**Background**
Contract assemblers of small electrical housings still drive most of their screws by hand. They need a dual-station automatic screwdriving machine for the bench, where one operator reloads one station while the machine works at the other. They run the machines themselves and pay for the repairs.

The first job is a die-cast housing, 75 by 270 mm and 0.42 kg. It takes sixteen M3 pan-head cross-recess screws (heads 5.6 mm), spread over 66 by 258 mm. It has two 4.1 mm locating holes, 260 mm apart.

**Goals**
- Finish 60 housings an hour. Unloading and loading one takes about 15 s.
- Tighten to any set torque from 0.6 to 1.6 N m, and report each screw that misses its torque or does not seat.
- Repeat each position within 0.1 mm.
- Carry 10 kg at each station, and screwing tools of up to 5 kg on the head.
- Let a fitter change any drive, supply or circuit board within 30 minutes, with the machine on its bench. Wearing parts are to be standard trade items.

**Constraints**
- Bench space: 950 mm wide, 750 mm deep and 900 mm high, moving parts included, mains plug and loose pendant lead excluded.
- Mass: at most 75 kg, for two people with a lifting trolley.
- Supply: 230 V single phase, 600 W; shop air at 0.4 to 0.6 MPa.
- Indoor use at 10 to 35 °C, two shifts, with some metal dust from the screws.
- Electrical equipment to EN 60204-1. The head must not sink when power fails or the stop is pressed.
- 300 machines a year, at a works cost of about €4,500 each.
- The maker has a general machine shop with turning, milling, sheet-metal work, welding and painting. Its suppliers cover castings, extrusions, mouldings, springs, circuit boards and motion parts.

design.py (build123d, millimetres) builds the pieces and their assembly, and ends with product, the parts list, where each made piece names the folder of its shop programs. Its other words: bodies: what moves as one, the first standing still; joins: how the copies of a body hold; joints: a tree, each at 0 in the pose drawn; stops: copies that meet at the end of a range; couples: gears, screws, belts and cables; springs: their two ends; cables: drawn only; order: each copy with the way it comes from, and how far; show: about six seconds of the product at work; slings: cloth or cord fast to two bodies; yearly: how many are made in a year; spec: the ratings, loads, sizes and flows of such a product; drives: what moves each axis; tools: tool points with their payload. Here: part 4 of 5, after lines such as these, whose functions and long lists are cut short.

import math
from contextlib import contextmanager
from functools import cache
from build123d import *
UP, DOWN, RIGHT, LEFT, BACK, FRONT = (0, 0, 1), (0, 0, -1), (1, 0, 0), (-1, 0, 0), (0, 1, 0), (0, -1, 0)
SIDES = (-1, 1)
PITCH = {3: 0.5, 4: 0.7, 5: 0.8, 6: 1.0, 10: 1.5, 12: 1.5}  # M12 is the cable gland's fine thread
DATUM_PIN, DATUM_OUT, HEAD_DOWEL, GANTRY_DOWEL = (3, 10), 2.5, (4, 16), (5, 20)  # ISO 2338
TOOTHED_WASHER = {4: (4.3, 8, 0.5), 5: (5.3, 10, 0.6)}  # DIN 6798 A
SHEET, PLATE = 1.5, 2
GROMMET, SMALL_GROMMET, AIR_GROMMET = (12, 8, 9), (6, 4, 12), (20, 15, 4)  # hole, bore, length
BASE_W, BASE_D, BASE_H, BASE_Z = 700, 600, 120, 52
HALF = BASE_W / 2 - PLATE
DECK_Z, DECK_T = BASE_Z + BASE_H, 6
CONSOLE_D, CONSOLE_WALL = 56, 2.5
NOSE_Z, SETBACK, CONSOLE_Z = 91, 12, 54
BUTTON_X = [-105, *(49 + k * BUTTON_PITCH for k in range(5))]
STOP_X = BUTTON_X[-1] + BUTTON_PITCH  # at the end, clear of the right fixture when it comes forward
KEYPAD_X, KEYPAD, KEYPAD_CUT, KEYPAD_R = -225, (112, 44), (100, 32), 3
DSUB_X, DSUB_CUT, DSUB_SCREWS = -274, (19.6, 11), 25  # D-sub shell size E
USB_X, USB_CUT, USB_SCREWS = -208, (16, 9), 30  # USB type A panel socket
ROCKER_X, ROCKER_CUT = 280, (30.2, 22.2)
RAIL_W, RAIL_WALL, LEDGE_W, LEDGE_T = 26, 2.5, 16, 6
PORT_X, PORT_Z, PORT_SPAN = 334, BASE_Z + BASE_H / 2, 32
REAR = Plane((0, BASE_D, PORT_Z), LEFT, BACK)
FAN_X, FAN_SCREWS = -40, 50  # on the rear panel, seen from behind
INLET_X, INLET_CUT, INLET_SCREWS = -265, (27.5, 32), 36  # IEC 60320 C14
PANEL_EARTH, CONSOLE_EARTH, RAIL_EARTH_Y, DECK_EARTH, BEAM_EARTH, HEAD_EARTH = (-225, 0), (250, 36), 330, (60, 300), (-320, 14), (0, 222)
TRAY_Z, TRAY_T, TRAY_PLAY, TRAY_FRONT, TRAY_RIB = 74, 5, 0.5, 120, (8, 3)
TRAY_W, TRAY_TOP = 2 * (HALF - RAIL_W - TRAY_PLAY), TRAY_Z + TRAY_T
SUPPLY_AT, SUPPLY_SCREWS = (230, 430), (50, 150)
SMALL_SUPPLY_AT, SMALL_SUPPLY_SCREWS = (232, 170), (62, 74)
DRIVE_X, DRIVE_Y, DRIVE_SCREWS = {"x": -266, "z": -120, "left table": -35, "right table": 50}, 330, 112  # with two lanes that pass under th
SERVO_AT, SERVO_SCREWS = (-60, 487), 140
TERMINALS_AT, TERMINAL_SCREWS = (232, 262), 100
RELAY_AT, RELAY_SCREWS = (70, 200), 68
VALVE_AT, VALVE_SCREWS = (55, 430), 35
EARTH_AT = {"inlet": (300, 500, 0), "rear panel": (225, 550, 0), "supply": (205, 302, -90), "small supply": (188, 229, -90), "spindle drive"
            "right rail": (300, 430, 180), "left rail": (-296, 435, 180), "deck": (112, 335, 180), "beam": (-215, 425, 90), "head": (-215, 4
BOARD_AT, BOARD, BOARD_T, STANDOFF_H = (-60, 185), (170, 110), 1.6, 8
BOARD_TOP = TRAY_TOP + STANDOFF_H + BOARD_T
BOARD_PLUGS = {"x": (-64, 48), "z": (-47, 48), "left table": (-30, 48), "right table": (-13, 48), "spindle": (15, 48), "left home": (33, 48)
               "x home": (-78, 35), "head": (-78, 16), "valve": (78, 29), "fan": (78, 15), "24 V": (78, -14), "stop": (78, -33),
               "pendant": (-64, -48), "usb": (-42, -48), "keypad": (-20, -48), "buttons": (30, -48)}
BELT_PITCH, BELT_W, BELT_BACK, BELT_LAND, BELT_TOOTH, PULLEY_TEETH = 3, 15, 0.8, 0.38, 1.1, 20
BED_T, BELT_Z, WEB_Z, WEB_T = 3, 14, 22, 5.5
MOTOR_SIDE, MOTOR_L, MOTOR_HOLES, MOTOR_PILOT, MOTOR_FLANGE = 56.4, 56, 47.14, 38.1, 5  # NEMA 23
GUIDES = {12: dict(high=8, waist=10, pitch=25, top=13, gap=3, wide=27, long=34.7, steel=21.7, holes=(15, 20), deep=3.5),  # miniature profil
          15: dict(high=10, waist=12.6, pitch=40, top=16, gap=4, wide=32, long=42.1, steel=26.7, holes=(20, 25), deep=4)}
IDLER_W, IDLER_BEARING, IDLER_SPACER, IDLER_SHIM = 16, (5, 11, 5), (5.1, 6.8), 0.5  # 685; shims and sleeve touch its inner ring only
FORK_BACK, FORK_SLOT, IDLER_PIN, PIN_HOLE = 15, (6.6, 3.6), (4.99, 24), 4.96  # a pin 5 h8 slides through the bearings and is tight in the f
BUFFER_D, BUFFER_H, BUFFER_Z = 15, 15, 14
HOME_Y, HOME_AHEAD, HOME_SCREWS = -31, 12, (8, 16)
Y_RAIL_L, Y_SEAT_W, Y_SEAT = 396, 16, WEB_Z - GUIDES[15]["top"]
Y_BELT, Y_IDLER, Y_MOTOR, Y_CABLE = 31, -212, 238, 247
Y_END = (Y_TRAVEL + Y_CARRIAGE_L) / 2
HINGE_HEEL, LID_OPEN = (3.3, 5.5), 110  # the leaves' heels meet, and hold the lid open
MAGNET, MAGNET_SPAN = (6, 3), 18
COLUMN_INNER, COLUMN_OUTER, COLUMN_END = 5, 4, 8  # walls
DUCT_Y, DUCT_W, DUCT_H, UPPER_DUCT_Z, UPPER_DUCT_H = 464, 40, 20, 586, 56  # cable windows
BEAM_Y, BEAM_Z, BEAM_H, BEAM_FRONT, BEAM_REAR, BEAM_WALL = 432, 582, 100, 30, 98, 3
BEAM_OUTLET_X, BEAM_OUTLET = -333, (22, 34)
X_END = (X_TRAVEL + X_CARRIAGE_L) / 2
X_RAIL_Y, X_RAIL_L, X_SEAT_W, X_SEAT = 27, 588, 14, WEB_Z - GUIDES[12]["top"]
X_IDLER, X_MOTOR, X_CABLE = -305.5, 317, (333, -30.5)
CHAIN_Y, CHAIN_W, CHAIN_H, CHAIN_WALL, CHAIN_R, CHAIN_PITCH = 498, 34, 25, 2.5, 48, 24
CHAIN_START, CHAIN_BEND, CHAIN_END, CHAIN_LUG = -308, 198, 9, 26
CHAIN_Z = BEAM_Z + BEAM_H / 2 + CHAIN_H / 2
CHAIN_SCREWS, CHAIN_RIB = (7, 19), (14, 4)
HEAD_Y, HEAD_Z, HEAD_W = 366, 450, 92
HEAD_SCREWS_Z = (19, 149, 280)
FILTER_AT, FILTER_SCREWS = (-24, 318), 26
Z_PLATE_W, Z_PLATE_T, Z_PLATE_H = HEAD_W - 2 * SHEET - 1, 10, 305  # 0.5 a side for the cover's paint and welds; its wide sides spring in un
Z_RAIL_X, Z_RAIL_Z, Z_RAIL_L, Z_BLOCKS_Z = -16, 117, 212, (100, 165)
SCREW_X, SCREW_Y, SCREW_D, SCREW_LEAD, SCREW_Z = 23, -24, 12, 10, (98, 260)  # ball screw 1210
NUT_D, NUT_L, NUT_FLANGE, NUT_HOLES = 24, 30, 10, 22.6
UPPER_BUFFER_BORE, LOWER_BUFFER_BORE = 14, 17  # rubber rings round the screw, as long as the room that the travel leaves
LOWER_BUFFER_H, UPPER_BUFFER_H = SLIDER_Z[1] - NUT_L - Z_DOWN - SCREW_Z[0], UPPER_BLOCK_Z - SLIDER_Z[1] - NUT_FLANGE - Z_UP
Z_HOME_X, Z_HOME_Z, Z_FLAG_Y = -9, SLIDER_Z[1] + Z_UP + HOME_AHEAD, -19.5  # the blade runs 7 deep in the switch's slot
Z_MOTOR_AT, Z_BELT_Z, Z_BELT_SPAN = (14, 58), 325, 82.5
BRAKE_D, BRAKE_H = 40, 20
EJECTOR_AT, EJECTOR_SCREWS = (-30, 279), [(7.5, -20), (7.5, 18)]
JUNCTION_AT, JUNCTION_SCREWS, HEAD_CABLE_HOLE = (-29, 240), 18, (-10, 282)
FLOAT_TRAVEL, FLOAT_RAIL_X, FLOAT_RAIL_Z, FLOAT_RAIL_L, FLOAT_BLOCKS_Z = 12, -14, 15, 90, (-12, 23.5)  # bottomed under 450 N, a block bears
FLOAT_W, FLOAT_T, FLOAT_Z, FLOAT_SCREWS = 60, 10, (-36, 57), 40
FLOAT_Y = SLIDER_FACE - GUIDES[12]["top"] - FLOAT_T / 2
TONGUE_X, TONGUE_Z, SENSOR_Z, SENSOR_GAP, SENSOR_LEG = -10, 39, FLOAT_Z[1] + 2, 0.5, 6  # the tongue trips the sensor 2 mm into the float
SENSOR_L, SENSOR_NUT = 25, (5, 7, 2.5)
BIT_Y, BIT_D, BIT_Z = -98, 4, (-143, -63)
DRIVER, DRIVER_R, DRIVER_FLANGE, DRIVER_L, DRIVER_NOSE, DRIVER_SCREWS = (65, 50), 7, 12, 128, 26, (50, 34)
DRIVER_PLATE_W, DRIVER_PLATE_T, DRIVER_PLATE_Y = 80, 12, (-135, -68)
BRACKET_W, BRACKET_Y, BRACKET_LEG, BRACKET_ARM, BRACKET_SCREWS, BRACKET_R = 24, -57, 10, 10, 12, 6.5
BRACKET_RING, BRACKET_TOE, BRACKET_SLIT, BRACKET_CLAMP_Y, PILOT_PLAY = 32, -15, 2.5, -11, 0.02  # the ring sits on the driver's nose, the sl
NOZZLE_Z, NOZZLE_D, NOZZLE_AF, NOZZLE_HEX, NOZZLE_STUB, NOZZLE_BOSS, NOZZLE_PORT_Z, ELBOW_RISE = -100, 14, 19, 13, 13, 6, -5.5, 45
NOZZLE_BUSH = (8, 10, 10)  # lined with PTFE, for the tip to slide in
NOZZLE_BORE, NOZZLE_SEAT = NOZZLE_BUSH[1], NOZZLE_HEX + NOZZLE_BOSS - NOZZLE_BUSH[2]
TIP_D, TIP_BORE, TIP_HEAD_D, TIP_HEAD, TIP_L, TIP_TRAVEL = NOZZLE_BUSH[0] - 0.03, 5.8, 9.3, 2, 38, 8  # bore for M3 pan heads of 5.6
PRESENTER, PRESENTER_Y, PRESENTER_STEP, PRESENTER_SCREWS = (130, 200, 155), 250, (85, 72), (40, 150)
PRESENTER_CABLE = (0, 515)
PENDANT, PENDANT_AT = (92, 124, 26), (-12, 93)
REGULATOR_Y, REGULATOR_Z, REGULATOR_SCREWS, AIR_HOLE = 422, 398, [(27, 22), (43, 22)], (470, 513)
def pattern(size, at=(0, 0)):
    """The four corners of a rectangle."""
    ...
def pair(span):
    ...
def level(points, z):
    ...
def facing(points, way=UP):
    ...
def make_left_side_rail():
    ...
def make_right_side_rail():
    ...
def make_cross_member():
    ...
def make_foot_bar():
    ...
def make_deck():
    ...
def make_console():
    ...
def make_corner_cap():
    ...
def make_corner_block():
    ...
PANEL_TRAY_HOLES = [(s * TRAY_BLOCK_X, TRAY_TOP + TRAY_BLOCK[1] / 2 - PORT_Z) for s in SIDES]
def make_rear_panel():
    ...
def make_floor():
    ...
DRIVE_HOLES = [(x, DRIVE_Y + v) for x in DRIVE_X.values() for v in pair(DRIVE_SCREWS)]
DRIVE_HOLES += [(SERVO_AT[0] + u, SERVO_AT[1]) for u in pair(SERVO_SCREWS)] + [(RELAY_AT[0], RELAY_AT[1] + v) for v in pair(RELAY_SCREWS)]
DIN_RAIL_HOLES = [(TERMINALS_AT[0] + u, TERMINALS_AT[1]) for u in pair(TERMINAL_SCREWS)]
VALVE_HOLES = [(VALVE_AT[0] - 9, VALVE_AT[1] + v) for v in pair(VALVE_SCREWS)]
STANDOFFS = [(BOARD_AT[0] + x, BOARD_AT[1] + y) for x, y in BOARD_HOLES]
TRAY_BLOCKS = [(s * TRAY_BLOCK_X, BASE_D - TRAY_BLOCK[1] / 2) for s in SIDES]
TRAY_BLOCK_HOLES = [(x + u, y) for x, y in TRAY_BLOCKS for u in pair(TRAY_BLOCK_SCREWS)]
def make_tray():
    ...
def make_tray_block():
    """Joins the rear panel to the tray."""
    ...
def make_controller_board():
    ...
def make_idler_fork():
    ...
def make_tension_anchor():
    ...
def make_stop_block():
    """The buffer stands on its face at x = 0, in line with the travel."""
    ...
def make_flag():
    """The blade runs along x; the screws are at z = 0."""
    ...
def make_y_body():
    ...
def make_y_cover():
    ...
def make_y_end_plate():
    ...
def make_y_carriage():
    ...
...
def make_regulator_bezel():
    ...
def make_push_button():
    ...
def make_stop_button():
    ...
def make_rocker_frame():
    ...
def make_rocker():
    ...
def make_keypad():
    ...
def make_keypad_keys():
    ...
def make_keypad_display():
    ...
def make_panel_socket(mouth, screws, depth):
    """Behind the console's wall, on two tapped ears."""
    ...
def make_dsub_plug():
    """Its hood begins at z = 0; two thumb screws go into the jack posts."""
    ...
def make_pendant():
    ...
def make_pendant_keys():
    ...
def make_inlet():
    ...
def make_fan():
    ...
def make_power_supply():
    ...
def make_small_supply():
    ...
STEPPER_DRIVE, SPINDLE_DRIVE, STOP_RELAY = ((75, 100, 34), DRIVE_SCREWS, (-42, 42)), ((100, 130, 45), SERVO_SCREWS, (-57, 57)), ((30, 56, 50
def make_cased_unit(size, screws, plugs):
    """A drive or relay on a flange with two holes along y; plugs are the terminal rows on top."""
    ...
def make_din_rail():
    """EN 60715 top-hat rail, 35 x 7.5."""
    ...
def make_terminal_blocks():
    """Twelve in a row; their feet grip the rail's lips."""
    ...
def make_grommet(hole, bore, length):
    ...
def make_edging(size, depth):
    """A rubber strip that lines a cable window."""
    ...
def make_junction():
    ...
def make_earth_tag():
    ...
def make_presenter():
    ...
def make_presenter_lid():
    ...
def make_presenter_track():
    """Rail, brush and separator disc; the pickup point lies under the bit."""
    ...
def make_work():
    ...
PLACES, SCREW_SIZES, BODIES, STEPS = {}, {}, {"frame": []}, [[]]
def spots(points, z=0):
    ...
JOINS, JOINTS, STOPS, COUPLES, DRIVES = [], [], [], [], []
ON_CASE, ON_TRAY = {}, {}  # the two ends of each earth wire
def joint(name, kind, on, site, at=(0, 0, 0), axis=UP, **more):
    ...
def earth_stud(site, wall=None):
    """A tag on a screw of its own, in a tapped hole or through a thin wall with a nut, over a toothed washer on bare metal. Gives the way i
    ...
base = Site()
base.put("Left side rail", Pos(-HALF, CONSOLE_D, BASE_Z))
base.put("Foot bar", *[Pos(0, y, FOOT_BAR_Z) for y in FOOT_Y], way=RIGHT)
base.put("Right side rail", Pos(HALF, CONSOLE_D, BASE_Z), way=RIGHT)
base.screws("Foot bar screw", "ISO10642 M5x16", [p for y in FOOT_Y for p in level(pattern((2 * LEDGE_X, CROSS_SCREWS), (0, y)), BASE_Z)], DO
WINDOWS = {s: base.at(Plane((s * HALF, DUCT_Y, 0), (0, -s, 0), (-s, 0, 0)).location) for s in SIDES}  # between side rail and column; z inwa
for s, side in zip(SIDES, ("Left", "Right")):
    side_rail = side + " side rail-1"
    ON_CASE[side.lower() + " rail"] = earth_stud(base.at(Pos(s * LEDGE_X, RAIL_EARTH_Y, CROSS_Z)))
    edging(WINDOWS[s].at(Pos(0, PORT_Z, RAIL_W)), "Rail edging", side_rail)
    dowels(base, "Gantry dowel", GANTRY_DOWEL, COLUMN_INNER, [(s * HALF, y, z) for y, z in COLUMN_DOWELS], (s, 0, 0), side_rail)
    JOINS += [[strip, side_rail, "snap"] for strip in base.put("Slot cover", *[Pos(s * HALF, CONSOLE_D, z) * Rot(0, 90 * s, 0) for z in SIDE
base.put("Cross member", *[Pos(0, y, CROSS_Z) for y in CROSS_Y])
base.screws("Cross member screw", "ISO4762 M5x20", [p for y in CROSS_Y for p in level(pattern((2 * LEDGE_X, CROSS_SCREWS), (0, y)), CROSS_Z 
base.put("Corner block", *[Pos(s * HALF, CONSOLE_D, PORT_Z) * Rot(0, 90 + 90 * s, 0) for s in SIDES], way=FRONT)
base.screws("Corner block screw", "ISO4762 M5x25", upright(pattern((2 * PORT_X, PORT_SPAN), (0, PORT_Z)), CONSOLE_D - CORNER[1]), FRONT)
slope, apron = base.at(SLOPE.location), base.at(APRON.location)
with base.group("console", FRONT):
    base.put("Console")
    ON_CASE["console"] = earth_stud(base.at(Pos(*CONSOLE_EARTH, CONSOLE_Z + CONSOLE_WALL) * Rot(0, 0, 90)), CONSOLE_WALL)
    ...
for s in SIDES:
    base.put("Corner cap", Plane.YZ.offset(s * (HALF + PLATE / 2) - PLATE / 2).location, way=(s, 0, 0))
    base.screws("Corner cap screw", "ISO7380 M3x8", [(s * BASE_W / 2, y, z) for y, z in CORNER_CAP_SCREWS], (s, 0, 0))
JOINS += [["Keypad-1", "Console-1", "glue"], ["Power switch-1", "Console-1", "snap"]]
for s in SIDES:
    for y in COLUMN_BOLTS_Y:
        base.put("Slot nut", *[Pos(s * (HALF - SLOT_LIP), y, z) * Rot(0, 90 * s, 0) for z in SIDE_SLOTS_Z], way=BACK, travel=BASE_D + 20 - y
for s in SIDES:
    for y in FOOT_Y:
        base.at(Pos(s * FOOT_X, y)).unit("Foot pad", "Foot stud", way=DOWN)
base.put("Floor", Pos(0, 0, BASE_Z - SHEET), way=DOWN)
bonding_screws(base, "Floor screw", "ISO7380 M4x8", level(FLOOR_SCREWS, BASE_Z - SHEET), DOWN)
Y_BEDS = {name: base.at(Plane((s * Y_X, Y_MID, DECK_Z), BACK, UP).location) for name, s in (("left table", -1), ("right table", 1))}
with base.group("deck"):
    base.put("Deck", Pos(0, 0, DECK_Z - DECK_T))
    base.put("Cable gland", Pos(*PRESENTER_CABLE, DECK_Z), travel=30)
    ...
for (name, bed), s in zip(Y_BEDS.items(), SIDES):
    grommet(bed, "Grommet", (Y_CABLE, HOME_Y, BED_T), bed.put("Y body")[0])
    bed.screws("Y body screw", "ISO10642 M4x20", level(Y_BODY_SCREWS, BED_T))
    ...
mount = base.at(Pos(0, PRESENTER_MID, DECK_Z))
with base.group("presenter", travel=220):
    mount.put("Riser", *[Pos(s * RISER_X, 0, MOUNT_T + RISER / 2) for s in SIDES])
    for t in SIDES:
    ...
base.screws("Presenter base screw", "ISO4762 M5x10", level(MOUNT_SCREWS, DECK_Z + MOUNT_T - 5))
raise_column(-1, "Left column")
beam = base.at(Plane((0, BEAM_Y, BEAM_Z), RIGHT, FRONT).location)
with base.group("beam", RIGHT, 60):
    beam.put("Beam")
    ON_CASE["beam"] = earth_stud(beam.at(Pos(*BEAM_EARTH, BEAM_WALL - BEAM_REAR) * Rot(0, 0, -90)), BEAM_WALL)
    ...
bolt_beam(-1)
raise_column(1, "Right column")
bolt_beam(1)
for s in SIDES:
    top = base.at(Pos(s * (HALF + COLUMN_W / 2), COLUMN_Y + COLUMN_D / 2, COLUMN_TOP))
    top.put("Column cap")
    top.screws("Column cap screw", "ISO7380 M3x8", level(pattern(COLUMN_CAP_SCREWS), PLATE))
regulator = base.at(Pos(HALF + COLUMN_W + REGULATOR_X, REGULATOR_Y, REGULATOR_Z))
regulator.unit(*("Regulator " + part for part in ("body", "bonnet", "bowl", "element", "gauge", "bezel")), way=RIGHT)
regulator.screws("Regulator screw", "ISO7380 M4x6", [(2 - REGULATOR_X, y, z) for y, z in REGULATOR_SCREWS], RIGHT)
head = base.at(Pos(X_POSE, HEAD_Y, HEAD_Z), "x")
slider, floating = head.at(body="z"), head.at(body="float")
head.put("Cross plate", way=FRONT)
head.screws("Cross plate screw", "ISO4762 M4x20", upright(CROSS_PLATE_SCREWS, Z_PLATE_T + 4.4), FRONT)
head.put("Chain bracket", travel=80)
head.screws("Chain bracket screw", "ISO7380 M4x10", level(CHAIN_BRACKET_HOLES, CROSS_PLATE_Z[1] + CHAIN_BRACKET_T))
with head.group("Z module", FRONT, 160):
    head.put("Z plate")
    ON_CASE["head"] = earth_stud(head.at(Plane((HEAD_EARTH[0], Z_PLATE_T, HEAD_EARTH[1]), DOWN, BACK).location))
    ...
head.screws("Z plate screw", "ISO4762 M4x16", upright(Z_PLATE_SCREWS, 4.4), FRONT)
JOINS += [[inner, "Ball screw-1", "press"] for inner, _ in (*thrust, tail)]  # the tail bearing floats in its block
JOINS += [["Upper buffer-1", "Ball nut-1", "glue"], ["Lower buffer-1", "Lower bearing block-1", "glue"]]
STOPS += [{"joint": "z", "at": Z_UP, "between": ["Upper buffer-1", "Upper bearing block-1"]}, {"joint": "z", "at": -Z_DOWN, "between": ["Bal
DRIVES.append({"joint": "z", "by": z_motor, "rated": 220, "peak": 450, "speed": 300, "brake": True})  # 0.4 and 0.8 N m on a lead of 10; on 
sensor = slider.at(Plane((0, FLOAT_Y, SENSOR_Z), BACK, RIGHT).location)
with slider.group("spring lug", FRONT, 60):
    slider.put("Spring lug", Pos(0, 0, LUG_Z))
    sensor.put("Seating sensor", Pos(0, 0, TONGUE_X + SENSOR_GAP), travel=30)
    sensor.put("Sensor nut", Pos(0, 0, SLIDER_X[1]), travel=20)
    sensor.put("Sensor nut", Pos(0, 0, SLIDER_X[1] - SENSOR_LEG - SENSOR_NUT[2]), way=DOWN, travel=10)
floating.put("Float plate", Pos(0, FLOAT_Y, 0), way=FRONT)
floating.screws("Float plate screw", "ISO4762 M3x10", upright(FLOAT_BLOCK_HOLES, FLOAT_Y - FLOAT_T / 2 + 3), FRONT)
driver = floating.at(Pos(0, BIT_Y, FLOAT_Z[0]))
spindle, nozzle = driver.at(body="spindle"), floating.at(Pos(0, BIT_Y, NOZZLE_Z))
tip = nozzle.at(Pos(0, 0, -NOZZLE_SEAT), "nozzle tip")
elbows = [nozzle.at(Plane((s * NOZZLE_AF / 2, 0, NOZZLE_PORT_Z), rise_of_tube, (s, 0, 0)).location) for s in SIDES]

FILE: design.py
with head.group("driver set", FRONT):
    driver.put("Driver plate")
    driver.step([c for part in ("flange", "body", "nose", "cap", "socket", "plug") for c in driver.place("Driver " + part)] + spindle.place("Driver spindle"), UP, 60)
    driver.screws("Driver screw", "ISO4762 M4x20", level(pattern(DRIVER_SCREWS), -DRIVER_PLATE_T), DOWN)
    nozzle.put("Nozzle bracket", way=DOWN)
    driver.screws("Nozzle bracket screw", "ISO4762 M4x16", [(x, BRACKET_Y - BIT_Y, -4.4) for x in pair(BRACKET_SCREWS)])
    with nozzle.group("nozzle", DOWN):
        nozzle.put("Nozzle body", Rot(0, 0, 90))
        nozzle.put("Nozzle bush", Pos(0, 0, -NOZZLE_HEX - NOZZLE_BOSS), way=DOWN, travel=20)
        tip.put("Nozzle tip", travel=70)
        nozzle.put("Nozzle spring", Pos(0, 0, TIP_HEAD - NOZZLE_SEAT))
        nozzle.put("Bit guide", Pos(0, 0, NOZZLE_STUB))
    nozzle.screws("Nozzle clamp screw", "ISO7380 M3x20", [(BRACKET_W / 2, BRACKET_CLAMP_Y, BRACKET_ARM / 2)], RIGHT)
    for elbow in elbows:
        elbow.put("Elbow", travel=20)
    spindle.put("Bit", Pos(0, 0, BIT_Z[0] - FLOAT_Z[0]), way=DOWN, travel=90)
    spindle.screws("Bit set screw", "ISO4026 M3x5", [(6.5, 0, CHUCK_SCREW_Z)], RIGHT)
floating.screws("Driver plate screw", "ISO4762 M5x20", [(x, FLOAT_Y, FLOAT_Z[0] - DRIVER_PLATE_T) for x in pair(FLOAT_SCREWS)], DOWN)
JOINS += [["Bit guide-1", "Nozzle body-1", "press"], ["Nozzle bush-1", "Nozzle body-1", "press"], ["Nozzle body-1", "Nozzle bracket-1", "clamp"]]
joint("float", "slide", "z", floating, (FLOAT_RAIL_X, FLOAT_Y, FLOAT_RAIL_Z), range=[0, FLOAT_TRAVEL])
joint("spindle", "hinge", "float", spindle)
joint("nozzle tip", "slide", "float", tip, range=[0, TIP_TRAVEL])
STOPS += [{"joint": "float", "at": 0, "between": ["Float plate-1", "Float stop screw-1"]}, {"joint": "float", "at": FLOAT_TRAVEL, "between": ["Float plate-1", "Spring lug-1"]},
          {"joint": "nozzle tip", "at": 0, "between": ["Nozzle tip-1", "Nozzle bush-1"]}, {"joint": "nozzle tip", "at": TIP_TRAVEL, "between": ["Nozzle tip-1", "Bit guide-1"]}]
DRIVES.append({"joint": "spindle", "by": ["Driver nose-1", "Driver spindle-1"], "rated": 0.64, "peak": 1.8, "speed": 18000, "brake": False})

# Chain, head cover, pendant
base.thread("Drag chain", Pos(CHAIN_START, CHAIN_Y, CHAIN_Z - CHAIN_H / 2))
base.screws("Chain screw", "ISO7380 M4x10", [(CHAIN_START + x, CHAIN_Y, CHAIN_Z - CHAIN_H / 2 + CHAIN_WALL) for x in CHAIN_SCREWS])
head.screws("Chain end screw", "ISO7380 M4x8", level(CHAIN_END_HOLES, CHAIN_SHELF_Z + CHAIN_WALL))
clip = head.at(Plane((-HEAD_W / 2, *FILTER_AT), UP, LEFT).location)
with head.group("head cover", travel=350):
    head.put("Head cover")
    for s, name in zip(SIDES, ("Left head side", "Right head side")):
        head.put(name, Plane.YZ.offset(s * (HEAD_W - SHEET) / 2 - SHEET / 2).location, way=(s, 0, 0))
        JOINS.append([name + "-1", "Head cover-1", "weld"])  # TIG corner seams, ground flush
    clip.put("Vacuum filter")
    clip.screws("Filter screw", "ISO7380 M3x8", [(x, 0, 2.5) for x in pair(FILTER_SCREWS)])
    clip.put("Nut M3", *facing([(x, 0, -SHEET) for x in pair(FILTER_SCREWS)], DOWN), way=DOWN, travel=12)
for s in SIDES:
    head.screws("Head cover screw", "ISO7380 M3x6", [(s * HEAD_W / 2, Z_PLATE_T / 2, z) for z in HEAD_SCREWS_Z], (s, 0, 0))
splitter = head.at(Pos(-66, -112, 275) * Rot(-50, 0, 0), "y piece")
splitter.unit("Y piece", "Y piece collars", way=LEFT)
joint("y piece", "ball", "x", splitter, (0, 0, 18), slack=True)  # it hangs on its three tubes
base.at(Pos(*PENDANT_AT, DECK_Z)).unit("Pendant", "Pendant keys")
apron.put("Pendant plug", Pos(DSUB_X, 0, 5))
JOINS.append(["Pendant-1", "Deck-1", "rests"])

# The electrical drawer is wired behind the machine, and then pushed in; four screws hold it
tray, rear = base.at(Pos(0, 0, TRAY_TOP)), base.at(REAR.location)
with base.group("electrical drawer", BACK, BASE_D - TRAY_FRONT + 20):
    base.put("Tray", Pos(0, 0, TRAY_Z))
    tray.put("Power supply", Pos(*SUPPLY_AT))
    base.screws("Supply screw", "ISO7380 M4x8", level(pattern(SUPPLY_SCREWS, SUPPLY_AT), TRAY_Z), DOWN)
    tray.put("Small supply", Pos(*SMALL_SUPPLY_AT))
    base.screws("Small supply screw", "ISO7380 M3x8", level(pattern(SMALL_SUPPLY_SCREWS, SMALL_SUPPLY_AT), TRAY_Z), DOWN)
    tray.put("Stepper drive", *[Pos(x, DRIVE_Y) for x in DRIVE_X.values()])
    tray.put("Spindle drive", Pos(*SERVO_AT) * Rot(0, 0, 90))
    tray.put("Stop relay", Pos(*RELAY_AT), travel=80)
    tray.screws("Drive screw", "ISO7380 M4x8", level(DRIVE_HOLES, 3))
    tray.put("DIN rail", Pos(*TERMINALS_AT))
    tray.put("Terminal blocks", Pos(*TERMINALS_AT), way=RIGHT, travel=110)
    tray.screws("DIN rail screw", "ISO7380 M4x6", level(DIN_RAIL_HOLES, 1))
    tray.put("Solenoid valve", Pos(*VALVE_AT))
    tray.screws("Valve screw", "ISO4762 M3x25", level(VALVE_HOLES, 18))
    for name, (x, y, turn) in EARTH_AT.items():
        ON_TRAY[name] = earth_stud(tray.at(Pos(x, y) * Rot(0, 0, turn)))
    tray.put("Standoff", *spots(STANDOFFS))
    tray.put("Controller board", Pos(*BOARD_AT, STANDOFF_H))
    base.screws("Board screw", "ISO7380 M3x6", level(STANDOFFS, BOARD_TOP))
    tray.put("Tray block", *spots(TRAY_BLOCKS))
    base.screws("Tray block screw", "ISO7380 M4x12", level(TRAY_BLOCK_HOLES, TRAY_Z), DOWN)
    with rear.group("rear panel"):
        rear.put("Rear panel")
        rear.put("Fan", Pos(FAN_X, 0), way=DOWN)
        rear.screws("Fan screw", "ISO7380 M4x30", level(pattern((FAN_SCREWS, FAN_SCREWS), (FAN_X, 0)), SHEET))
        rear.put("Nut M4", *spots(pattern((FAN_SCREWS, FAN_SCREWS), (FAN_X, 0)), -28.2), way=DOWN, travel=20)
        rear.put("Mains inlet", Pos(INLET_X, 0, SHEET))
        rear.screws("Inlet screw", "ISO7380 M3x8", [(INLET_X + x, 0, SHEET + 3) for x in pair(INLET_SCREWS)])
        rear.put("Nut M3", *facing([(INLET_X + x, 0, 0) for x in pair(INLET_SCREWS)], DOWN), way=DOWN, travel=40)
        ON_CASE["rear panel"] = earth_stud(rear.at(Pos(*PANEL_EARTH) * Rot(180, 0, 0)), SHEET)
    rear.screws("Drawer front screw", "ISO7380 M4x10", level(PANEL_TRAY_HOLES, SHEET))
rear.screws("Rear panel screw", "ISO7380 M5x12", level(pattern((2 * PORT_X, PORT_SPAN)), SHEET))
JOINS.append(["Terminal blocks-1", "DIN rail-1", "clamp"])


# ---- Cables and tubes
# They are tied at both ends of the chain, and those to the drawer have a loop of 500 that lets it come out; ties and loops are left out
CABLES = []
BEND = 3.3  # radius, in diameters
BLACK, GREY, GREEN, BROWN, BLUE, EARTH, RED, AIR, CLEAR_TUBE = "black rubber", "grey plastic", "#18a048 plastic", "brown plastic", "blue plastic", "#a8c020 plastic", "red plastic", "#b8bcc0 plastic", "clear"


def stations(body, *pairs):
    return [[body, [round(v, 2) for v in Vector(p)], [round(v, 3) for v in Vector(way).normalized()]] for p, way in pairs]


def laid(d, *corners, body="frame"):
    """Straight legs with rounded corners."""
    points = [Vector(*c) for c in corners]
    ways = [(b - a).normalized() for a, b in zip(points, points[1:])]
    pairs = [(points[0], ways[0])]
    for p, before, after in zip(points[1:], ways, ways[1:]):
        half = math.radians(before.get_angle(after)) / 2
        reach, sag = BEND * d * math.tan(half), BEND * d * (1 / math.cos(half) - 1)
        middle = [(p + (after - before).normalized() * sag, before + after)] if half > 0.5 else []
        pairs += [(p - before * reach, before), *middle, (p + after * reach, after)]
    return stations(body, *pairs, (points[-1], ways[-1]))


def hanging(body, before, points, after):
    """A free length through the points, between two others."""
    row = [Vector(*p) for p in (before, *points, after)]
    return stations(body, *[(p, (p - a).normalized() + (b - p).normalized()) for a, p, b in zip(row, row[1:], row[2:])])


def cable(d, finish, *parts):
    CABLES.append({"d": d, "finish": finish, "through": [station for part in parts for station in part]})


def wire(d, finish, *corners, body="frame"):
    cable(d, finish, laid(d, *corners, body=body))


def rise(p, z):
    return [p, (*p[:2], z)]


def drop(p, z):
    return rise(p, z)[::-1]


def plug(name, along=0):
    x, y = BOARD_PLUGS[name]
    dx, dy = (0, along) if abs(x) > BOARD[0] / 2 - 10 else (along, 0)
    return (BOARD_AT[0] + x + dx, BOARD_AT[1] + y + dy, BOARD_TOP)


def terminal(k, side):
    return (TERMINALS_AT[0] + 7 * (k - 5.5), TERMINALS_AT[1] + 13 * side, TRAY_TOP + 45.5)


def supply(k):
    return (SUPPLY_AT[0] + 9.5 * k, SUPPLY_AT[1] - 98.5, TRAY_TOP + 20)


def small_supply(k):
    return (SMALL_SUPPLY_AT[0] + 9.5 * k, SMALL_SUPPLY_AT[1] + 40.5, TRAY_TOP + 20)


def drive(name, x):
    """On top of a stepper drive's rear row of terminals."""
    return (DRIVE_X[name] + x, DRIVE_Y + 42, TRAY_TOP + 46)


def from_drive(name, x, side, run=24):
    """Out of the side of its front or rear row."""
    return [(DRIVE_X[name] + x, DRIVE_Y + side * (48 + v), TRAY_TOP + 40) for v in (0, run)]


def from_relay(x, side, run=24):
    return [(RELAY_AT[0] + x, RELAY_AT[1] + side * (26 + v), TRAY_TOP + 56) for v in (0, run)]


def to_servo(y, side=1, run=22):
    return [(SERVO_AT[0] + side * (63 + v), SERVO_AT[1] + y, SERVO_ROW_Z) for v in (run, 0)]


def earth(name, *way):
    wire(2.5, EARTH, *ON_TRAY[name], *way, *ON_CASE.get(name, [])[::-1])


def up_column(y, top, z=None):
    return [(-DUCT_X, y, z or DUCT_Z), (-DUCT_X, y, top)]


def through_chain(lane):
    return stations("frame", ((CHAIN_BEND, lane, CHAIN_Z), RIGHT)) + stations("x", ((CHAIN_BEND + CHAIN_R, lane, CHAIN_Z + CHAIN_R), UP), ((CHAIN_BEND, lane, CHAIN_TOP), LEFT))


def to_head(d, finish, inside, lane, *beyond):
    cable(d, finish, laid(d, *inside, (CHAIN_START + 50, lane, CHAIN_Z)), through_chain(lane), laid(d, (CHAIN_END + CHAIN_LUG, lane, CHAIN_TOP), *beyond, body="x"))


DUCT_X, DUCT_Z, CHAIN_TOP, SERVO_ROW_Z, LOW_Z = HALF + 18, 111, CHAIN_Z + 2 * CHAIN_R, TRAY_TOP + 51, 98  # at LOW_Z the drawer's own wires pass under the table motors

# Mains
for s, colour, k in ((1, BROWN, 11), (-1, BLUE, 10)):
    pin, tab, lane = -INLET_X + 7 * s, ROCKER_X + 5 * s, 283 + 2 * s
    wire(2.5, colour, rear.point((-pin, 3, SHEET - 32)), (pin, 545, 115), (lane, 510, 124), (lane, 110, 124), (tab, 62, 124), (tab, 51, 69.5), (tab, SETBACK + 26, 69.5))
    wire(2.5, colour, (tab, SETBACK + 26, 80.5), (tab, 46.5, 80.5), (tab, 46.5, 136), (tab, 90, 136), *drop(terminal(k, -1), 136))
    wire(2.5, colour, *rise(terminal(k, 1), 136), *drop(supply(k - 7), 136))
    wire(2.5, colour, *rise(terminal(k - 2, -1), 136), *drop(small_supply(k - 9), 136))
    wire(2.5, colour, *rise(terminal(k - 2, 1), 141), (176, 305 + 3 * s, 141), (165 + 2 * s, 330, LOW_Z), (110 + 2 * s, 508 + 3 * s, LOW_Z), *to_servo(21 + 3 * s))

# Earth
earth("inlet", (292, 552, 122), (-INLET_X, 556, 122), rear.point((INLET_X, 7, SHEET - 32)))
wire(2.5, EARTH, ON_TRAY["rear panel"][0], *ON_CASE["rear panel"][::-1])
for name, screw in (("supply", supply(2)), ("small supply", small_supply(0))):
    earth(name, (screw[0], *ON_TRAY[name][0][1:]), (screw[0], ON_TRAY[name][0][1], 114), *drop(screw, 114))
earth("spindle drive", *to_servo(EARTH_AT["spindle drive"][1] - SERVO_AT[1], run=19))
earth("console", (150, 70, 82), (190, CONSOLE_EARTH[1], ON_CASE["console"][0][2]))
for s, name in zip(SIDES, ("left rail", "right rail")):
    earth(name, (s * 298, 385, ON_CASE[name][0][2]))
earth("deck", (EARTH_AT["deck"][0], DECK_EARTH[1], ON_CASE["deck"][0][2]))
earth("beam", (-300, 450, 105.5), (-DUCT_X - 6, 450, 105.5), (-DUCT_X - 6, 450, 596), (-300, 450, 596), (-280, 490, 596))
to_head(2.5, EARTH, [*ON_TRAY["head"], (-300, 453.5, 105.5), (-DUCT_X - 6, 453.5, 105.5), (-DUCT_X - 6, 453.5, 584), (-310, 453.5, 584), (-312, 474, 596), (-327, 474, 616), (-327, 474, 637), (-322, 511, 638)], 511,
        (-30, 511, CHAIN_TOP), (-30, 511, ON_CASE["head"][0][2]), *ON_CASE["head"][::-1])

# 48 V and 24 V
wire(3, RED, *rise(supply(-1), 135), *drop(terminal(4, 1), 135))
wire(3, BLACK, *rise(supply(-4), 135), *drop(terminal(3, 1), 135))
wire(4, GREY, *rise(terminal(4, -1), 138.5), (176, 236, 138.5), (165, 236, LOW_Z), (104, 262, LOW_Z), *from_relay(0, 1, 30)[::-1])
wire(4, GREY, *from_relay(-9, 1), (DRIVE_X["right table"] + 28, 330, 142), *drop(drive("right table", 28), 142))
for a, b in (("right table", "left table"), ("left table", "z")):
    wire(4, GREY, *rise(drive(a, 10), 142), *drop(drive(b, 28), 142))
wire(4, GREY, *from_drive("z", 10, 1, 20), (-150, 410, LOW_Z), (-222, 410, LOW_Z), *from_drive("x", 10, 1, 20)[::-1])
wire(4, GREY, *rise(small_supply(-2), 118), (182, 200, 118), (160, 170, LOW_Z), (100, 150, LOW_Z), *drop(plug("24 V"), 108))

# Controls
wire(3, GREY, *rise(plug("x"), 102), (-228, 250, 102), *from_drive("x", -15, -1)[::-1])
for name in list(DRIVE_X)[1:]:
    wire(3, GREY, *rise(plug(name), TRAY_TOP + 40), *from_drive(name, -15, -1, 18)[::-1])
wire(4, GREY, *rise(plug("spindle"), SERVO_ROW_Z), *[(x, y, SERVO_ROW_Z) for x, y in ((-77.5, 275), (-77.5, 400), (SERVO_AT[0] + 57, 415), (SERVO_AT[0] + 57, SERVO_AT[1] - 47))])
wire(3, GREY, *rise(plug("stop", 5), TRAY_TOP + 56), *from_relay(0, -1)[::-1])
wire(3, GREY, *from_relay(9, 1, 16), (92, 300, 135), (92, 400, 135), *to_servo(-35, run=37))  # torque off
wire(4, GREY, slope.point((STOP_X, 0, -34)), slope.point((STOP_X, 0, -56)), (200, 110, 126), *drop(plug("stop", -2.5), 126))
for k, x in enumerate(BUTTON_X):
    wire(2.5, GREY, slope.point((x, 0, -33)), slope.point((x, 0, -46 - 2 * k)), *drop(plug("buttons", 5 * k - 12.5), 121 - 4 * k))
wire(4, GREY, slope.point((KEYPAD_X, 0, -14)), slope.point((KEYPAD_X, 0, -40)), *drop(plug("keypad"), 119))
for name, x, depth in (("pendant", DSUB_X, 20), ("usb", USB_X, 28)):
    wire(4, BLACK, apron.point((x, 0, -depth)), apron.point((x, 0, -42)), (x + 6, 80, 105), *drop(plug(name), 105))
wire(3, GREY, *rise((VALVE_AT[0], VALVE_AT[1] + 52, TRAY_TOP + 18), 135), (18, 400, 135), *drop(plug("valve"), 135))
for s, colour in zip(SIDES, (RED, BLACK)):
    wire(1.6, colour, rear.point((FAN_X + s, 0, -23)), (-FAN_X - s, 545, PORT_Z), (38 - s, 520, 138.5), (38 - s, plug("fan", 1.25 * s)[1], 138.5), *drop(plug("fan", 1.25 * s), 138.5))
wire(4, BLACK, (0, PRESENTER_Y + PRESENTER[1], 250), *drop((*PRESENTER_CABLE, 141), 250), (8, 440, 141), (8, 400, 133), *drop(plug("presenter"), 133))

# Tables
for (name, bed), way in zip(Y_BEDS.items(), ([(-110, 425, 126), (-192, 465, 131), (-192, 500, 117)], [(130, 480, 117)])):
    wire(5, BLACK, *from_drive(name, -15, 1), *way, bed.point((Y_MOTOR - MOTOR_SIDE / 2 - 2, Y_BELT, 7 - MOTOR_L - DECK_T)))
    switch = [bed.point((x, HOME_Y, z)) for x, z in ((Y_END + HOME_AHEAD + 3.5, 14), (Y_CABLE, 14), (Y_CABLE, 142 - DECK_Z))]
    wire(3, BLACK, *switch, (switch[0][0], 445, 142), (switch[0][0], 410, 152), *drop(plug(name.replace("table", "home")), 152))

# Up the left column, into the beam, and through the chain to the head
wire(3, BLACK, *rise(plug("x home"), DUCT_Z), (-205, 235, DUCT_Z), (-205, 448.5, DUCT_Z), *up_column(448.5, 566), (-300, 448.5, 566), (250, 452, BEAM_Z + X_CABLE[1]),
     *[beam.point((*X_CABLE, z)) for z in (-20, 20)], beam.point((X_END + HOME_AHEAD + 3.5, HOME_Y + 5.5, 14)))  # beside and under the flag's way
wire(5, BLACK, *from_drive("x", -15, 1, 75), *up_column(453, 573), (-280, 453, 573), (200, 484, BEAM_Z), beam.point((X_MOTOR - MOTOR_SIDE / 2 - 2, 0, 7 - MOTOR_L - BED_T)))
z_lead = head.point((Z_MOTOR_AT[0] - MOTOR_SIDE / 2 - 2, Z_MOTOR_AT[1], Z_PLATE_H + 7 - MOTOR_L))
to_head(5, BLACK, [*from_drive("z", -15, 1, 12), (DRIVE_X["z"] - 15, 458.5, DUCT_Z), *up_column(458.5, 562), (-327, 457, 608), (-327, 455, 643), (-321, 486.5, CHAIN_Z)], 486.5,
        (-11, 486.5, CHAIN_TOP), (-36, *z_lead[1:]), z_lead)
junction = head.at(Pos(JUNCTION_AT[0], Z_PLATE_T, JUNCTION_AT[1]))
to_head(5, GREY, [*rise(plug("head"), 118), (-214, 220, 118), (-214, 464, 118), *up_column(464, 562, 115), (-333, 463, 608), (-333, 462, 645), (-320, 492, CHAIN_Z)], 492,
        (-19, 492, CHAIN_TOP), (-15, 455, 690), junction.point((0, 30, 0)), junction.point((0, 12, 0)))
ejector = head.at(Pos(EJECTOR_AT[0], Z_PLATE_T, EJECTOR_AT[1]))
valve_z = TRAY_TOP + 9
to_head(6, AIR, [(VALVE_AT[0] - 16, VALVE_AT[1], valve_z), (-140, VALVE_AT[1], valve_z), (-260, 470, DUCT_Z), *up_column(470, 562), (-339, 469, 606), (-339, 468, 648), (-317, 498, CHAIN_Z)], 498,
        (-29, 498, CHAIN_TOP), ejector.point((-3, 64, -7)), ejector.point((-3, 14, -7)))
boot = driver.point((0, 0, DRIVER_TOP + 83))
cable(7, GREEN, laid(7, *to_servo(-10, -1)[::-1], (-180, 477, DUCT_Z), *up_column(477, 562), (-337, 476.5, 604), (-339, 476.5, 679), (-296, 506, CHAIN_Z), (CHAIN_START + 50, 506, CHAIN_Z)),
      through_chain(506), stations("x", ((CHAIN_END - 15, 506, CHAIN_TOP), LEFT)),
      hanging("x", (0, 506, CHAIN_TOP), [(-62, 478, 726), (-112, 412, 724), (-146, 366, 752), (-122, 330, 748), (-64, 306, 712)], (-24, 276, 685)), stations("float", (boot, DOWN)))

# Inside the head
hole = head.at(Pos(HEAD_CABLE_HOLE[0], 0, HEAD_CABLE_HOLE[1]))


def from_junction(x, z):
    return [junction.point((13, 6 + z, z)), (hole.point()[0] + x + 5, *junction.point((0, 6 + z, z))[1:]), hole.point((x, 20, z)), hole.point((x, -12, z))]


wire(2, BLACK, *from_junction(2.5, 0.5), head.point((SCREW_X - BRAKE_D / 2 - 9, SCREW_Y, 297)), head.point((SCREW_X - BRAKE_D / 2, SCREW_Y, 297)), body="x")
wire(3, BLACK, *from_junction(0.5, -3), head.point((Z_HOME_X + 4.5, -12, Z_HOME_Z + 3.5)), body="x")
wire(2, BLACK, junction.point((0, 6, 7)), ejector.point((1, 6, -25)), body="x")
loop = [(-16, 328, 728), (-30, 310, 698), (-26, 309, 655), (2, 309, 640), (34, 309, 622), (18, 309, 588), (12, 309, 562), (38, 311, 535), (36, 312, 513)]  # slack for the Z stroke
sensor_tail = sensor.point((0, 0, TONGUE_X + SENSOR_GAP + SENSOR_L))
cable(2, BLACK, laid(2, *from_junction(-2, 2.5), body="x"), hanging("x", hole.point((-2, -12, 2.5)), loop[:2], loop[2]), hanging("z", loop[1], loop[2:], sensor_tail), stations("z", (sensor_tail, LEFT)))

# Air and vacuum
outlet, (air_y, air_z) = regulator.point((0, 23, 0)), AIR_HOLE
wire(6, AIR, outlet, (outlet[0], air_y + 10, outlet[2]), (400, air_y, air_z), (360, air_y, air_z), (DUCT_X, air_y, 115), (290, 470, 115), (220, VALVE_AT[1], 117),
     (125, VALVE_AT[1], 117), (100, VALVE_AT[1], valve_z), (VALVE_AT[0] + 16, VALVE_AT[1], valve_z))
filter_x, _, filter_z = clip.point((0, 0, 20))
wire(4, CLEAR_TUBE, ejector.point((-3, 14, 12)), ejector.point((-3, 50, 12)), (-32, 496, 747), (-66, 496, 760), (filter_x, 400, filter_z), (filter_x, HEAD_Y + FILTER_AT[0] + 14, filter_z), body="x")
cable(4, CLEAR_TUBE, laid(4, (filter_x, HEAD_Y + FILTER_AT[0] - 14, filter_z), (filter_x, splitter.point((0, 0, 67))[1], filter_z), splitter.point((0, 0, 18)), body="x"),
      stations("y piece", (splitter.point((0, 0, 6)), splitter.way(DOWN))))
BOWS = ([(-60, 182, 666), (-49, 138, 612), (-36, 116, 546), (-22, 134, 468), (-18, 182, 412)], [(-49, 182, 668), (-38, 140, 612), (-21, 118, 544), (0, 134, 470), (20, 182, 414)])  # 25 to spare with Z right down
for s, elbow, bow in zip(SIDES, elbows, BOWS):
    mouth, inlet, inward = splitter.point((5.5 * s, 0, -20)), elbow.point((18.5, 0, 12)), elbow.way(LEFT)
    cable(4, CLEAR_TUBE, stations("y piece", (splitter.point((5.5 * s, 0, -4)), splitter.way(DOWN)), (mouth, splitter.way(DOWN))), hanging("x", mouth, bow[:2], bow[2]),
          hanging("float", bow[1], bow[2:], inlet), stations("float", (inlet, inward), (elbow.point((3.5, 0, 12)), inward)))

# The pendant's lead lies in two turns on the bench
hood, tail = apron.point((DSUB_X, 0, 45)), (PENDANT_AT[0], PENDANT_AT[1] - PENDANT[1] / 2 - 34, DECK_Z + 11.5)
turn = [(-262, -66, 42), (-224, -84, 6), (-165, -90, 3), (-90, -85, 3), (-38, -133, 3), (-50, -224, 3), (-115, -274, 3), (-186, -253, 3), (-215, -191, 3), (-200, -131, 4), (-146, -99, 10), (-82, -117, 5),
        (-50, -166, 9), (-66, -212, 10), (-105, -232, 6), (-150, -218, 14), (-185, -188, 46), (-157, -125, 117), (-97, -85, 145), (-35, -48, 170)]
cable(6, BLACK, stations("frame", (hood, FRONT)), hanging("frame", hood, turn, tail), stations("frame", (tail, BACK)))


def copies(name, piece=None):
    piece = piece or make_screw(SCREW_SIZES[name])
    return [place * piece for place in PLACES[name]]


if __name__ == "__main__":
    assembly = Compound(children=[
        *copies("Left side rail", make_left_side_rail()),  # Left side rail
        *copies("Foot bar", make_foot_bar()),  # Foot bar
        *copies("Right side rail", make_right_side_rail()),  # Right side rail
        *copies("Earth tag", make_earth_tag()),  # Earth tag
        *copies("Toothed washer M4", make_ring(*TOOTHED_WASHER[4])),  # Toothed washer M4
        *copies("Toothed washer M5", make_ring(*TOOTHED_WASHER[5])),  # Toothed washer M5
        *copies("Rail edging", make_edging((DUCT_W, DUCT_H), RAIL_W)),  # Rail edging
        *copies("Gantry dowel", make_dowel(*GANTRY_DOWEL)),  # Gantry dowel
        *copies("Slot cover", make_slot_cover()),  # Slot cover
        *copies("Cross member", make_cross_member()),  # Cross member
        *copies("Corner block", make_corner_block()),  # Corner block
        *copies("Console", make_console()),  # Console
        *copies("Nut M4", make_nut(4, 7, 3.2)),  # Nut M4
        *copies("Push button", make_push_button()),  # Push button
        *copies("Stop button", make_stop_button()),  # Stop button
        *copies("Panel nut", make_nut(16, 19, 3)),  # Panel nut
        *copies("Keypad", make_keypad()),  # Keypad
        *copies("Keypad keys", make_keypad_keys()),  # Keypad keys
        *copies("Keypad display", make_keypad_display()),  # Keypad display
        *copies("Power switch", make_rocker_frame()),  # Power switch
        *copies("Power switch rocker", make_rocker()),  # Power switch rocker
        *copies("Pendant socket", make_panel_socket(DSUB_CUT, DSUB_SCREWS, 20)),  # Pendant socket
        *copies("Jack post", make_stud_part(5, 5, 3, 7, hexagonal=True, bore=4)),  # Jack post
        *copies("USB socket", make_panel_socket(USB_CUT, USB_SCREWS, 28)),  # USB socket
        *copies("Corner cap", make_corner_cap()),  # Corner cap
        *copies("Slot nut", make_slot_nut()),  # Slot nut
        *copies("Rear panel", make_rear_panel()),  # Rear panel
        *copies("Fan", make_fan()),  # Fan
        *copies("Mains inlet", make_inlet()),  # Mains inlet
        *copies("Nut M3", make_nut(3, 5.5, 2.4)),  # Nut M3
        *copies("Foot pad", make_foot_pad()),  # Foot pad
        *copies("Foot stud", make_foot_stud()),  # Foot stud
        *copies("Tray", make_tray()),  # Tray
        *copies("Power supply", make_power_supply()),  # Power supply
        *copies("Small supply", make_small_supply()),  # Small supply
        *copies("Stepper drive", make_cased_unit(*STEPPER_DRIVE)),  # Stepper drive
        *copies("Spindle drive", make_cased_unit(*SPINDLE_DRIVE)),  # Spindle drive
        *copies("Stop relay", make_cased_unit(*STOP_RELAY)),  # Stop relay
        *copies("DIN rail", make_din_rail()),  # DIN rail
        *copies("Terminal blocks", make_terminal_blocks()),  # Terminal blocks
        *copies("Solenoid valve", make_valve()),  # Solenoid valve
        *copies("Standoff", make_stud_part(5.5, STANDOFF_H, 3, 5, hexagonal=True, bore=6)),  # Standoff
        *copies("Controller board", make_controller_board()),  # Controller board
        *copies("Tray block", make_tray_block()),  # Tray block
        *copies("Floor", make_floor()),  # Floor
        *copies("Deck", make_deck()),  # Deck
        *copies("Cable gland", make_gland()),  # Cable gland

        *copies("Grommet", make_grommet(*GROMMET)),  # Grommet
        *copies("Stepper motor", make_stepper_motor()),  # Stepper motor
        *copies("Stepper rotor", make_stepper_rotor()),  # Stepper rotor
        *copies("Y body", make_y_body()),  # Y body
        *copies("Y rail", make_rail(15, Y_RAIL_L)),  # Y rail
        *copies("Guide block 15", make_guide_block(15)),  # Guide block 15
        *copies("Pulley", make_pulley()),  # Pulley
        *copies("Idler fork", make_idler_fork()),  # Idler fork
        *copies("Idler wheel", make_idler_wheel()),  # Idler wheel
        *copies("Idler bearing inner ring", make_ring(5, 6.9, 5)),  # Idler bearing inner ring
        *copies("Idler bearing outer ring", make_ring(7, 11, 5)),  # Idler bearing outer ring
        *copies("Idler sleeve", make_ring(*IDLER_SPACER, IDLER_W - 2 * IDLER_BEARING[2])),  # Idler sleeve
        *copies("Idler shim", make_ring(*IDLER_SPACER, IDLER_SHIM)),  # Idler shim
        *copies("Idler pin", make_dowel(*IDLER_PIN)),  # Idler pin
        *copies("Tension anchor", make_tension_anchor()),  # Tension anchor
        *copies("Y carriage", make_y_carriage()),  # Y carriage
        *copies("Belt clamp", make_belt_clamp()),  # Belt clamp
        *copies("Flag", make_flag()),  # Flag
        *copies("Y belt", make_belt(Y_MOTOR - Y_IDLER)),  # Y belt
        *copies("Stop block", make_stop_block()),  # Stop block
        *copies("Buffer", make_stud_part(BUFFER_D, BUFFER_H, 4, 10)),  # Buffer
        *copies("Home switch", make_home_switch()),  # Home switch
        *copies("Y cover", make_y_cover()),  # Y cover
        *copies("Y end plate", make_y_end_plate()),  # Y end plate
        *copies("Table", make_table()),  # Table
        *copies("Fixture base", make_fixture_base()),  # Fixture base
        *copies("Hinge wall", make_hinge_wall()),  # Hinge wall
        *copies("Lid rest", make_lid_rest()),  # Lid rest
        *copies("Magnet", make_ring(0, *MAGNET)),  # Magnet
        *copies("Nest", make_nest()),  # Nest
        *copies("Work pin", make_work_pin()),  # Work pin
        *copies("Work", make_work()),  # Work
        *copies("Lid", make_lid()),  # Lid
        *copies("Hinge fixed leaf", make_hinge_leaf(-1)),  # Hinge fixed leaf
        *copies("Hinge lid leaf", make_hinge_leaf(1)),  # Hinge lid leaf
        *copies("Riser", make_riser()),  # Riser
        *copies("Presenter shelf", make_presenter_shelf()),  # Presenter shelf
        *copies("Presenter", make_presenter()),  # Presenter
        *copies("Presenter lid", make_presenter_lid()),  # Presenter lid
        *copies("Presenter track", make_presenter_track()),  # Presenter track
        *copies("Presenter base", make_presenter_base()),  # Presenter base
        *copies("Left column", make_left_column()),  # Left column
        *copies("Lower edging", make_edging((DUCT_W, DUCT_H), COLUMN_INNER)),  # Lower edging
        *copies("Upper edging", make_edging((DUCT_W, UPPER_DUCT_H), COLUMN_INNER)),  # Upper edging
        *copies("Right column", make_right_column()),  # Right column
        *copies("Air grommet", make_grommet(*AIR_GROMMET)),  # Air grommet
        *copies("Beam", make_beam()),  # Beam
        *copies("Beam edging", make_edging(BEAM_OUTLET, BEAM_WALL)),  # Beam edging
        *copies("Small grommet", make_grommet(*SMALL_GROMMET)),  # Small grommet
        *copies("X rail", make_rail(12, X_RAIL_L)),  # X rail
        *copies("Guide block 12", make_guide_block(12)),  # Guide block 12
        *copies("X carriage", make_x_carriage()),  # X carriage
        *copies("X belt", make_belt(X_MOTOR - X_IDLER)),  # X belt
        *copies("Motor hatch", make_motor_hatch()),  # Motor hatch
        *copies("Beam end plate", make_beam_end_plate()),  # Beam end plate
        *copies("Column cap", make_column_cap()),  # Column cap
        *copies("Beam cover", make_beam_cover()),  # Beam cover
        *copies("Name plate", make_name_plate()),  # Name plate
        *copies("Regulator body", make_regulator_body()),  # Regulator body
        *copies("Regulator bonnet", make_regulator_bonnet()),  # Regulator bonnet
        *copies("Regulator bowl", make_regulator_bowl()),  # Regulator bowl
        *copies("Regulator element", make_regulator_element()),  # Regulator element
        *copies("Regulator gauge", make_regulator_gauge()),  # Regulator gauge
        *copies("Regulator bezel", make_regulator_bezel()),  # Regulator bezel
        *copies("Cross plate", make_cross_plate()),  # Cross plate
        *copies("Chain bracket", make_chain_bracket()),  # Chain bracket
        *copies("Z plate", make_z_plate()),  # Z plate
        *copies("Datum pin", make_dowel(*DATUM_PIN)),  # Datum pin
        *copies("Head dowel", make_dowel(*HEAD_DOWEL)),  # Head dowel
        *copies("Z rail", make_rail(15, Z_RAIL_L)),  # Z rail
        *copies("Z slider", make_z_slider()),  # Z slider
        *copies("Upper bearing block", make_upper_bearing_block()),  # Upper bearing block
        *copies("Thrust bearing inner ring", make_ring(10, 17, 8)),  # Thrust bearing inner ring
        *copies("Thrust bearing outer ring", make_ring(17.1, 26, 8)),  # Thrust bearing outer ring
        *copies("Bearing cap", make_bearing_cap()),  # Bearing cap
        *copies("Ball screw", make_ball_screw()),  # Ball screw
        *copies("Ball nut", make_ball_nut()),  # Ball nut
        *copies("Upper buffer", make_ring(UPPER_BUFFER_BORE, NUT_D, UPPER_BUFFER_H)),  # Upper buffer
        *copies("Bearing lock nut", make_nut(10, 14, 5)),  # Bearing lock nut
        *copies("Nut bracket", make_nut_bracket()),  # Nut bracket
        *copies("Lower bearing block", make_lower_bearing_block()),  # Lower bearing block
        *copies("Tail bearing inner ring", make_ring(8, 10.6, 5)),  # Tail bearing inner ring
        *copies("Tail bearing outer ring", make_ring(10.7, 16, 5)),  # Tail bearing outer ring
        *copies("Lower buffer", make_ring(LOWER_BUFFER_BORE, NUT_D, LOWER_BUFFER_H)),  # Lower buffer
        *copies("Brake hub", make_brake_hub()),  # Brake hub
        *copies("Ejector", make_ejector()),  # Ejector
        *copies("Head junction", make_junction()),  # Head junction
        *copies("Motor plate", make_motor_plate()),  # Motor plate
        *copies("Brake", make_brake_stator()),  # Brake
        *copies("Z belt", make_belt(Z_BELT_SPAN)),  # Z belt
        *copies("Float rail", make_rail(12, FLOAT_RAIL_L)),  # Float rail
        *copies("Spring lug", make_spring_lug()),  # Spring lug
        *copies("Seating sensor", make_ring(0, SENSOR_NUT[0], SENSOR_L)),  # Seating sensor
        *copies("Sensor nut", make_nut(*SENSOR_NUT)),  # Sensor nut
        *copies("Float plate", make_float_plate()),  # Float plate
        *copies("Float spring", make_float_spring()),  # Float spring
        *copies("Float lock nut", make_nut(5, 8, 2.5)),  # Float lock nut
        *copies("Driver plate", make_driver_plate()),  # Driver plate
        *copies("Nozzle bracket", make_nozzle_bracket()),  # Nozzle bracket
        *copies("Nozzle body", make_nozzle_body()),  # Nozzle body
        *copies("Nozzle bush", make_ring(*NOZZLE_BUSH)),  # Nozzle bush
        *copies("Nozzle tip", make_nozzle_tip()),  # Nozzle tip
        *copies("Nozzle spring", make_nozzle_spring()),  # Nozzle spring
        *copies("Bit guide", make_bit_guide()),  # Bit guide
        *copies("Elbow", make_elbow()),  # Elbow
        *copies("Driver flange", make_driver_flange()),  # Driver flange
        *copies("Driver body", make_driver_body()),  # Driver body
        *copies("Driver nose", make_driver_nose()),  # Driver nose
        *copies("Driver cap", make_driver_cap()),  # Driver cap
        *copies("Driver socket", make_driver_socket()),  # Driver socket
        *copies("Driver plug", make_driver_plug()),  # Driver plug
        *copies("Driver spindle", make_driver_spindle()),  # Driver spindle
        *copies("Bit", make_bit()),  # Bit
        *copies("Drag chain", make_drag_chain()),  # Drag chain
        *copies("Head cover", make_head_cover()),  # Head cover
        *copies("Left head side", make_left_head_side()),  # Left head side
        *copies("Right head side", make_right_head_side()),  # Right head side
        *copies("Vacuum filter", make_vacuum_filter()),  # Vacuum filter
        *copies("Y piece", make_y_piece()),  # Y piece
        *copies("Y piece collars", make_y_piece_collars()),  # Y piece collars
        *copies("Pendant", make_pendant()),  # Pendant
        *copies("Pendant keys", make_pendant_keys()),  # Pendant keys
        *copies("Pendant plug", make_dsub_plug()),  # Pendant plug
        *copies("Foot bar screw"),  # Foot bar screw
        *copies("Earth stud screw"),  # Earth stud screw
        *copies("Cross member screw"),  # Cross member screw
        *copies("Corner block screw"),  # Corner block screw
        *copies("Panel earth screw"),  # Panel earth screw
        *copies("USB screw"),  # USB screw
        *copies("Corner cap screw"),  # Corner cap screw
        *copies("Fan screw"),  # Fan screw
        *copies("Inlet screw"),  # Inlet screw
        *copies("Rear panel screw"),  # Rear panel screw
        *copies("Supply screw"),  # Supply screw
        *copies("Small supply screw"),  # Small supply screw
        *copies("Drive screw"),  # Drive screw
        *copies("DIN rail screw"),  # DIN rail screw
        *copies("Valve screw"),  # Valve screw
        *copies("Board screw"),  # Board screw
        *copies("Tray block screw"),  # Tray block screw
        *copies("Drawer front screw"),  # Drawer front screw
        *copies("Floor screw"),  # Floor screw
        *copies("Motor screw"),  # Motor screw
        *copies("Y body screw"),  # Y body screw
        *copies("Rail 15 screw"),  # Rail 15 screw
        *copies("Pulley set screw"),  # Pulley set screw
        *copies("Tensioner screw"),  # Tensioner screw
        *copies("Draw screw"),  # Draw screw
        *copies("Belt clamp screw"),  # Belt clamp screw
        *copies("Flag screw"),  # Flag screw
        *copies("Carriage screw"),  # Carriage screw
        *copies("Y stop screw"),  # Y stop screw
        *copies("Switch screw"),  # Switch screw
        *copies("End plate screw"),  # End plate screw
        *copies("Table screw"),  # Table screw
        *copies("Wall screw"),  # Wall screw
        *copies("Nest screw"),  # Nest screw
        *copies("Fixture screw"),  # Fixture screw
        *copies("Keeper screw"),  # Keeper screw
        *copies("Hinge screw"),  # Hinge screw
        *copies("Shelf screw"),  # Shelf screw
        *copies("Presenter screw"),  # Presenter screw
        *copies("Riser screw"),  # Riser screw
        *copies("Presenter base screw"),  # Presenter base screw
        *copies("Column bolt"),  # Column bolt
        *copies("Rail 12 screw"),  # Rail 12 screw
        *copies("X stop screw"),  # X stop screw
        *copies("Hatch screw"),  # Hatch screw
        *copies("Beam bolt"),  # Beam bolt
        *copies("Column cap screw"),  # Column cap screw
        *copies("Beam cover screw"),  # Beam cover screw
        *copies("Name plate screw"),  # Name plate screw
        *copies("Regulator screw"),  # Regulator screw
        *copies("Cross plate screw"),  # Cross plate screw
        *copies("Chain bracket screw"),  # Chain bracket screw
        *copies("Slider screw"),  # Slider screw
        *copies("Bearing cap screw"),  # Bearing cap screw
        *copies("Ball nut screw"),  # Ball nut screw
        *copies("Bearing block screw"),  # Bearing block screw
        *copies("Nut bracket screw"),  # Nut bracket screw
        *copies("Brake set screw"),  # Brake set screw
        *copies("Ejector screw"),  # Ejector screw
        *copies("Junction screw"),  # Junction screw
        *copies("Brake screw"),  # Brake screw
        *copies("Z motor screw"),  # Z motor screw
        *copies("Motor plate screw"),  # Motor plate screw
        *copies("Z plate screw"),  # Z plate screw
        *copies("Lug screw"),  # Lug screw
        *copies("Float plate screw"),  # Float plate screw
        *copies("Float stop screw"),  # Float stop screw
        *copies("Nozzle bracket screw"),  # Nozzle bracket screw
        *copies("Nozzle clamp screw"),  # Nozzle clamp screw
        *copies("Driver screw"),  # Driver screw
        *copies("Bit set screw"),  # Bit set screw
        *copies("Driver plate screw"),  # Driver plate screw
        *copies("Chain screw"),  # Chain screw
        *copies("Chain end screw"),  # Chain end screw
        *copies("Filter screw"),  # Filter screw
        *copies("Head cover screw"),  # Head cover screw
    ])


def made(finish, material, *names, **more):
    return {name: {"folder": name.lower().replace(" ", "_"), "material": material, "finish": finish, **more} for name in names}


def bought(name, finish, material, grams, *threads, **more):
    return {"bought": name, "finish": finish, "material": material, "grams": grams, **({"threads": [t for set_ in threads for t in set_]} if threads else {}), **more}


def female(m, points, depth, way=UP, pitch=None, male=False):
    """Threads that run in from the points, against way."""
    return [{"male": male, "d": m, "pitch": pitch or PITCH[m], "from": list(p), "to": [a - depth * b for a, b in zip(p, way)]} for p in points]


def male(m, z, length, pitch=None):
    return female(m, [(0, 0, z)], length, UP, pitch, True)


def rail(size, length):
    return bought(f"profile rail miniature {size}, {length} long", "ground steel", "bearing steel", round(length * {12: 0.65, 15: 1.06}[size]))


def guide_block(size, grams):
    g = GUIDES[size]
    return bought(f"ball carriage for profile rail miniature {size}, standard", "ground steel", "bearing steel", grams, female(3, level(pattern(g["holes"]), g["top"]), g["deep"]))


def belt(span, kind):
    length = round(2 * span + PULLEY_TEETH * BELT_PITCH)
    return bought(f"timing belt HTD 3M round-tooth 3 mm, 15 wide, steel cords, {kind}, {length} long", "black rubber", "rubber", round(0.04 * length), flexible=True)


def panel_socket(name, screws, grams):
    return bought(name, "black plastic", "PBT", grams, female(3, [(x, 0, -CONSOLE_WALL) for x in pair(screws)], 6))


MOTOR = "NEMA stepper motor 23, 56 x 56, D shaft 8, 1.2 N m, 2.8 A, 130 N radial"
DRIVER_UNIT = "servo screwdriver 200 W, 0.5 to 1.8 N m, 3000 rpm, with torque and angle sensing and 4 mm chuck"
REGULATOR = "filter regulator G1/4, 0.05 to 0.85 MPa, with gauge and bracket"
PRESENTER_UNIT = "screw presenter M3 with rotary separator and screw-ready sensor, 24 V 12 W"
BALL_SCREW = "ball screw and nut 12 x 10, thread 162 long, 3.7 kN"
BRAKE = "spring-applied brake 0.4 N m, 24 V 5 W, bore 8, 40 x 20"
KEYPAD_UNIT, PENDANT_UNIT = "membrane keypad with 4-digit LED display, I2C, 5 V, self-adhesive", "teach pendant, serial, 5 V, with lead"
ROCKER_UNIT, HINGE, FOOT = "rocker switch 2-pole 250 V 16 A, snap-in 30 x 22", f"stop hinge 40 x 24, opening {LID_OPEN} degrees, cast stainless", "levelling foot 60, stud M10, with lock nut"
Y_PIECE = "push-in Y connector for 4 mm tube"
BRIGHT_SCREWS = [name + " screw" for name in ("Corner cap", "Hinge", "End plate", "Nest", "Column cap", "Beam cover", "Name plate", "Head cover", "Earth stud", "Panel earth")]

PIECES = {
    **made("aluminium", "aluminium 6063-T6", "Left side rail", "Right side rail", "Y body", "Y cover", "Y carriage", "Left column", "Right column", "Beam", "Beam cover", "X carriage", "Riser"),
    **made("#d2d5da paint", "aluminium 6063-T6", "Console"),
    **made("aluminium", "aluminium 6061-T6", "Foot bar", "Cross member", "Corner block", "Deck", "Idler fork", "Tension anchor", "Stop block", "Tray", "Tray block", "Table", "Cross plate", "Z plate", "Z slider", "Nut bracket",
           "Upper bearing block", "Lower bearing block", "Bearing cap", "Motor plate", "Spring lug", "Float plate", "Driver plate", "Nozzle bracket"),
    **made("black anodised", "aluminium 6061-T6", "Presenter base", "Presenter shelf"),
    **made("aluminium", "aluminium 5052-H32", "Corner cap", "Y end plate", "Column cap", "Beam end plate", "Motor hatch"),
    **made("black anodised", "aluminium 5052-H32", "Name plate"),
    **made("#d2d5da paint", "steel DC01", "Rear panel", "Floor"),
    **made("zinc steel", "steel DC01", "Flag"),
    **made("zinc steel", "mild steel S235", "Chain bracket"),
    **made("white paint", "steel DC01", "Head cover", "Left head side", "Right head side"),
    **made("#c8701a plastic", "phenolic laminate", "Fixture base", "Hinge wall", "Lid rest", "Lid"),
    **made("#96401e plastic", "phenolic laminate", "Nest"),
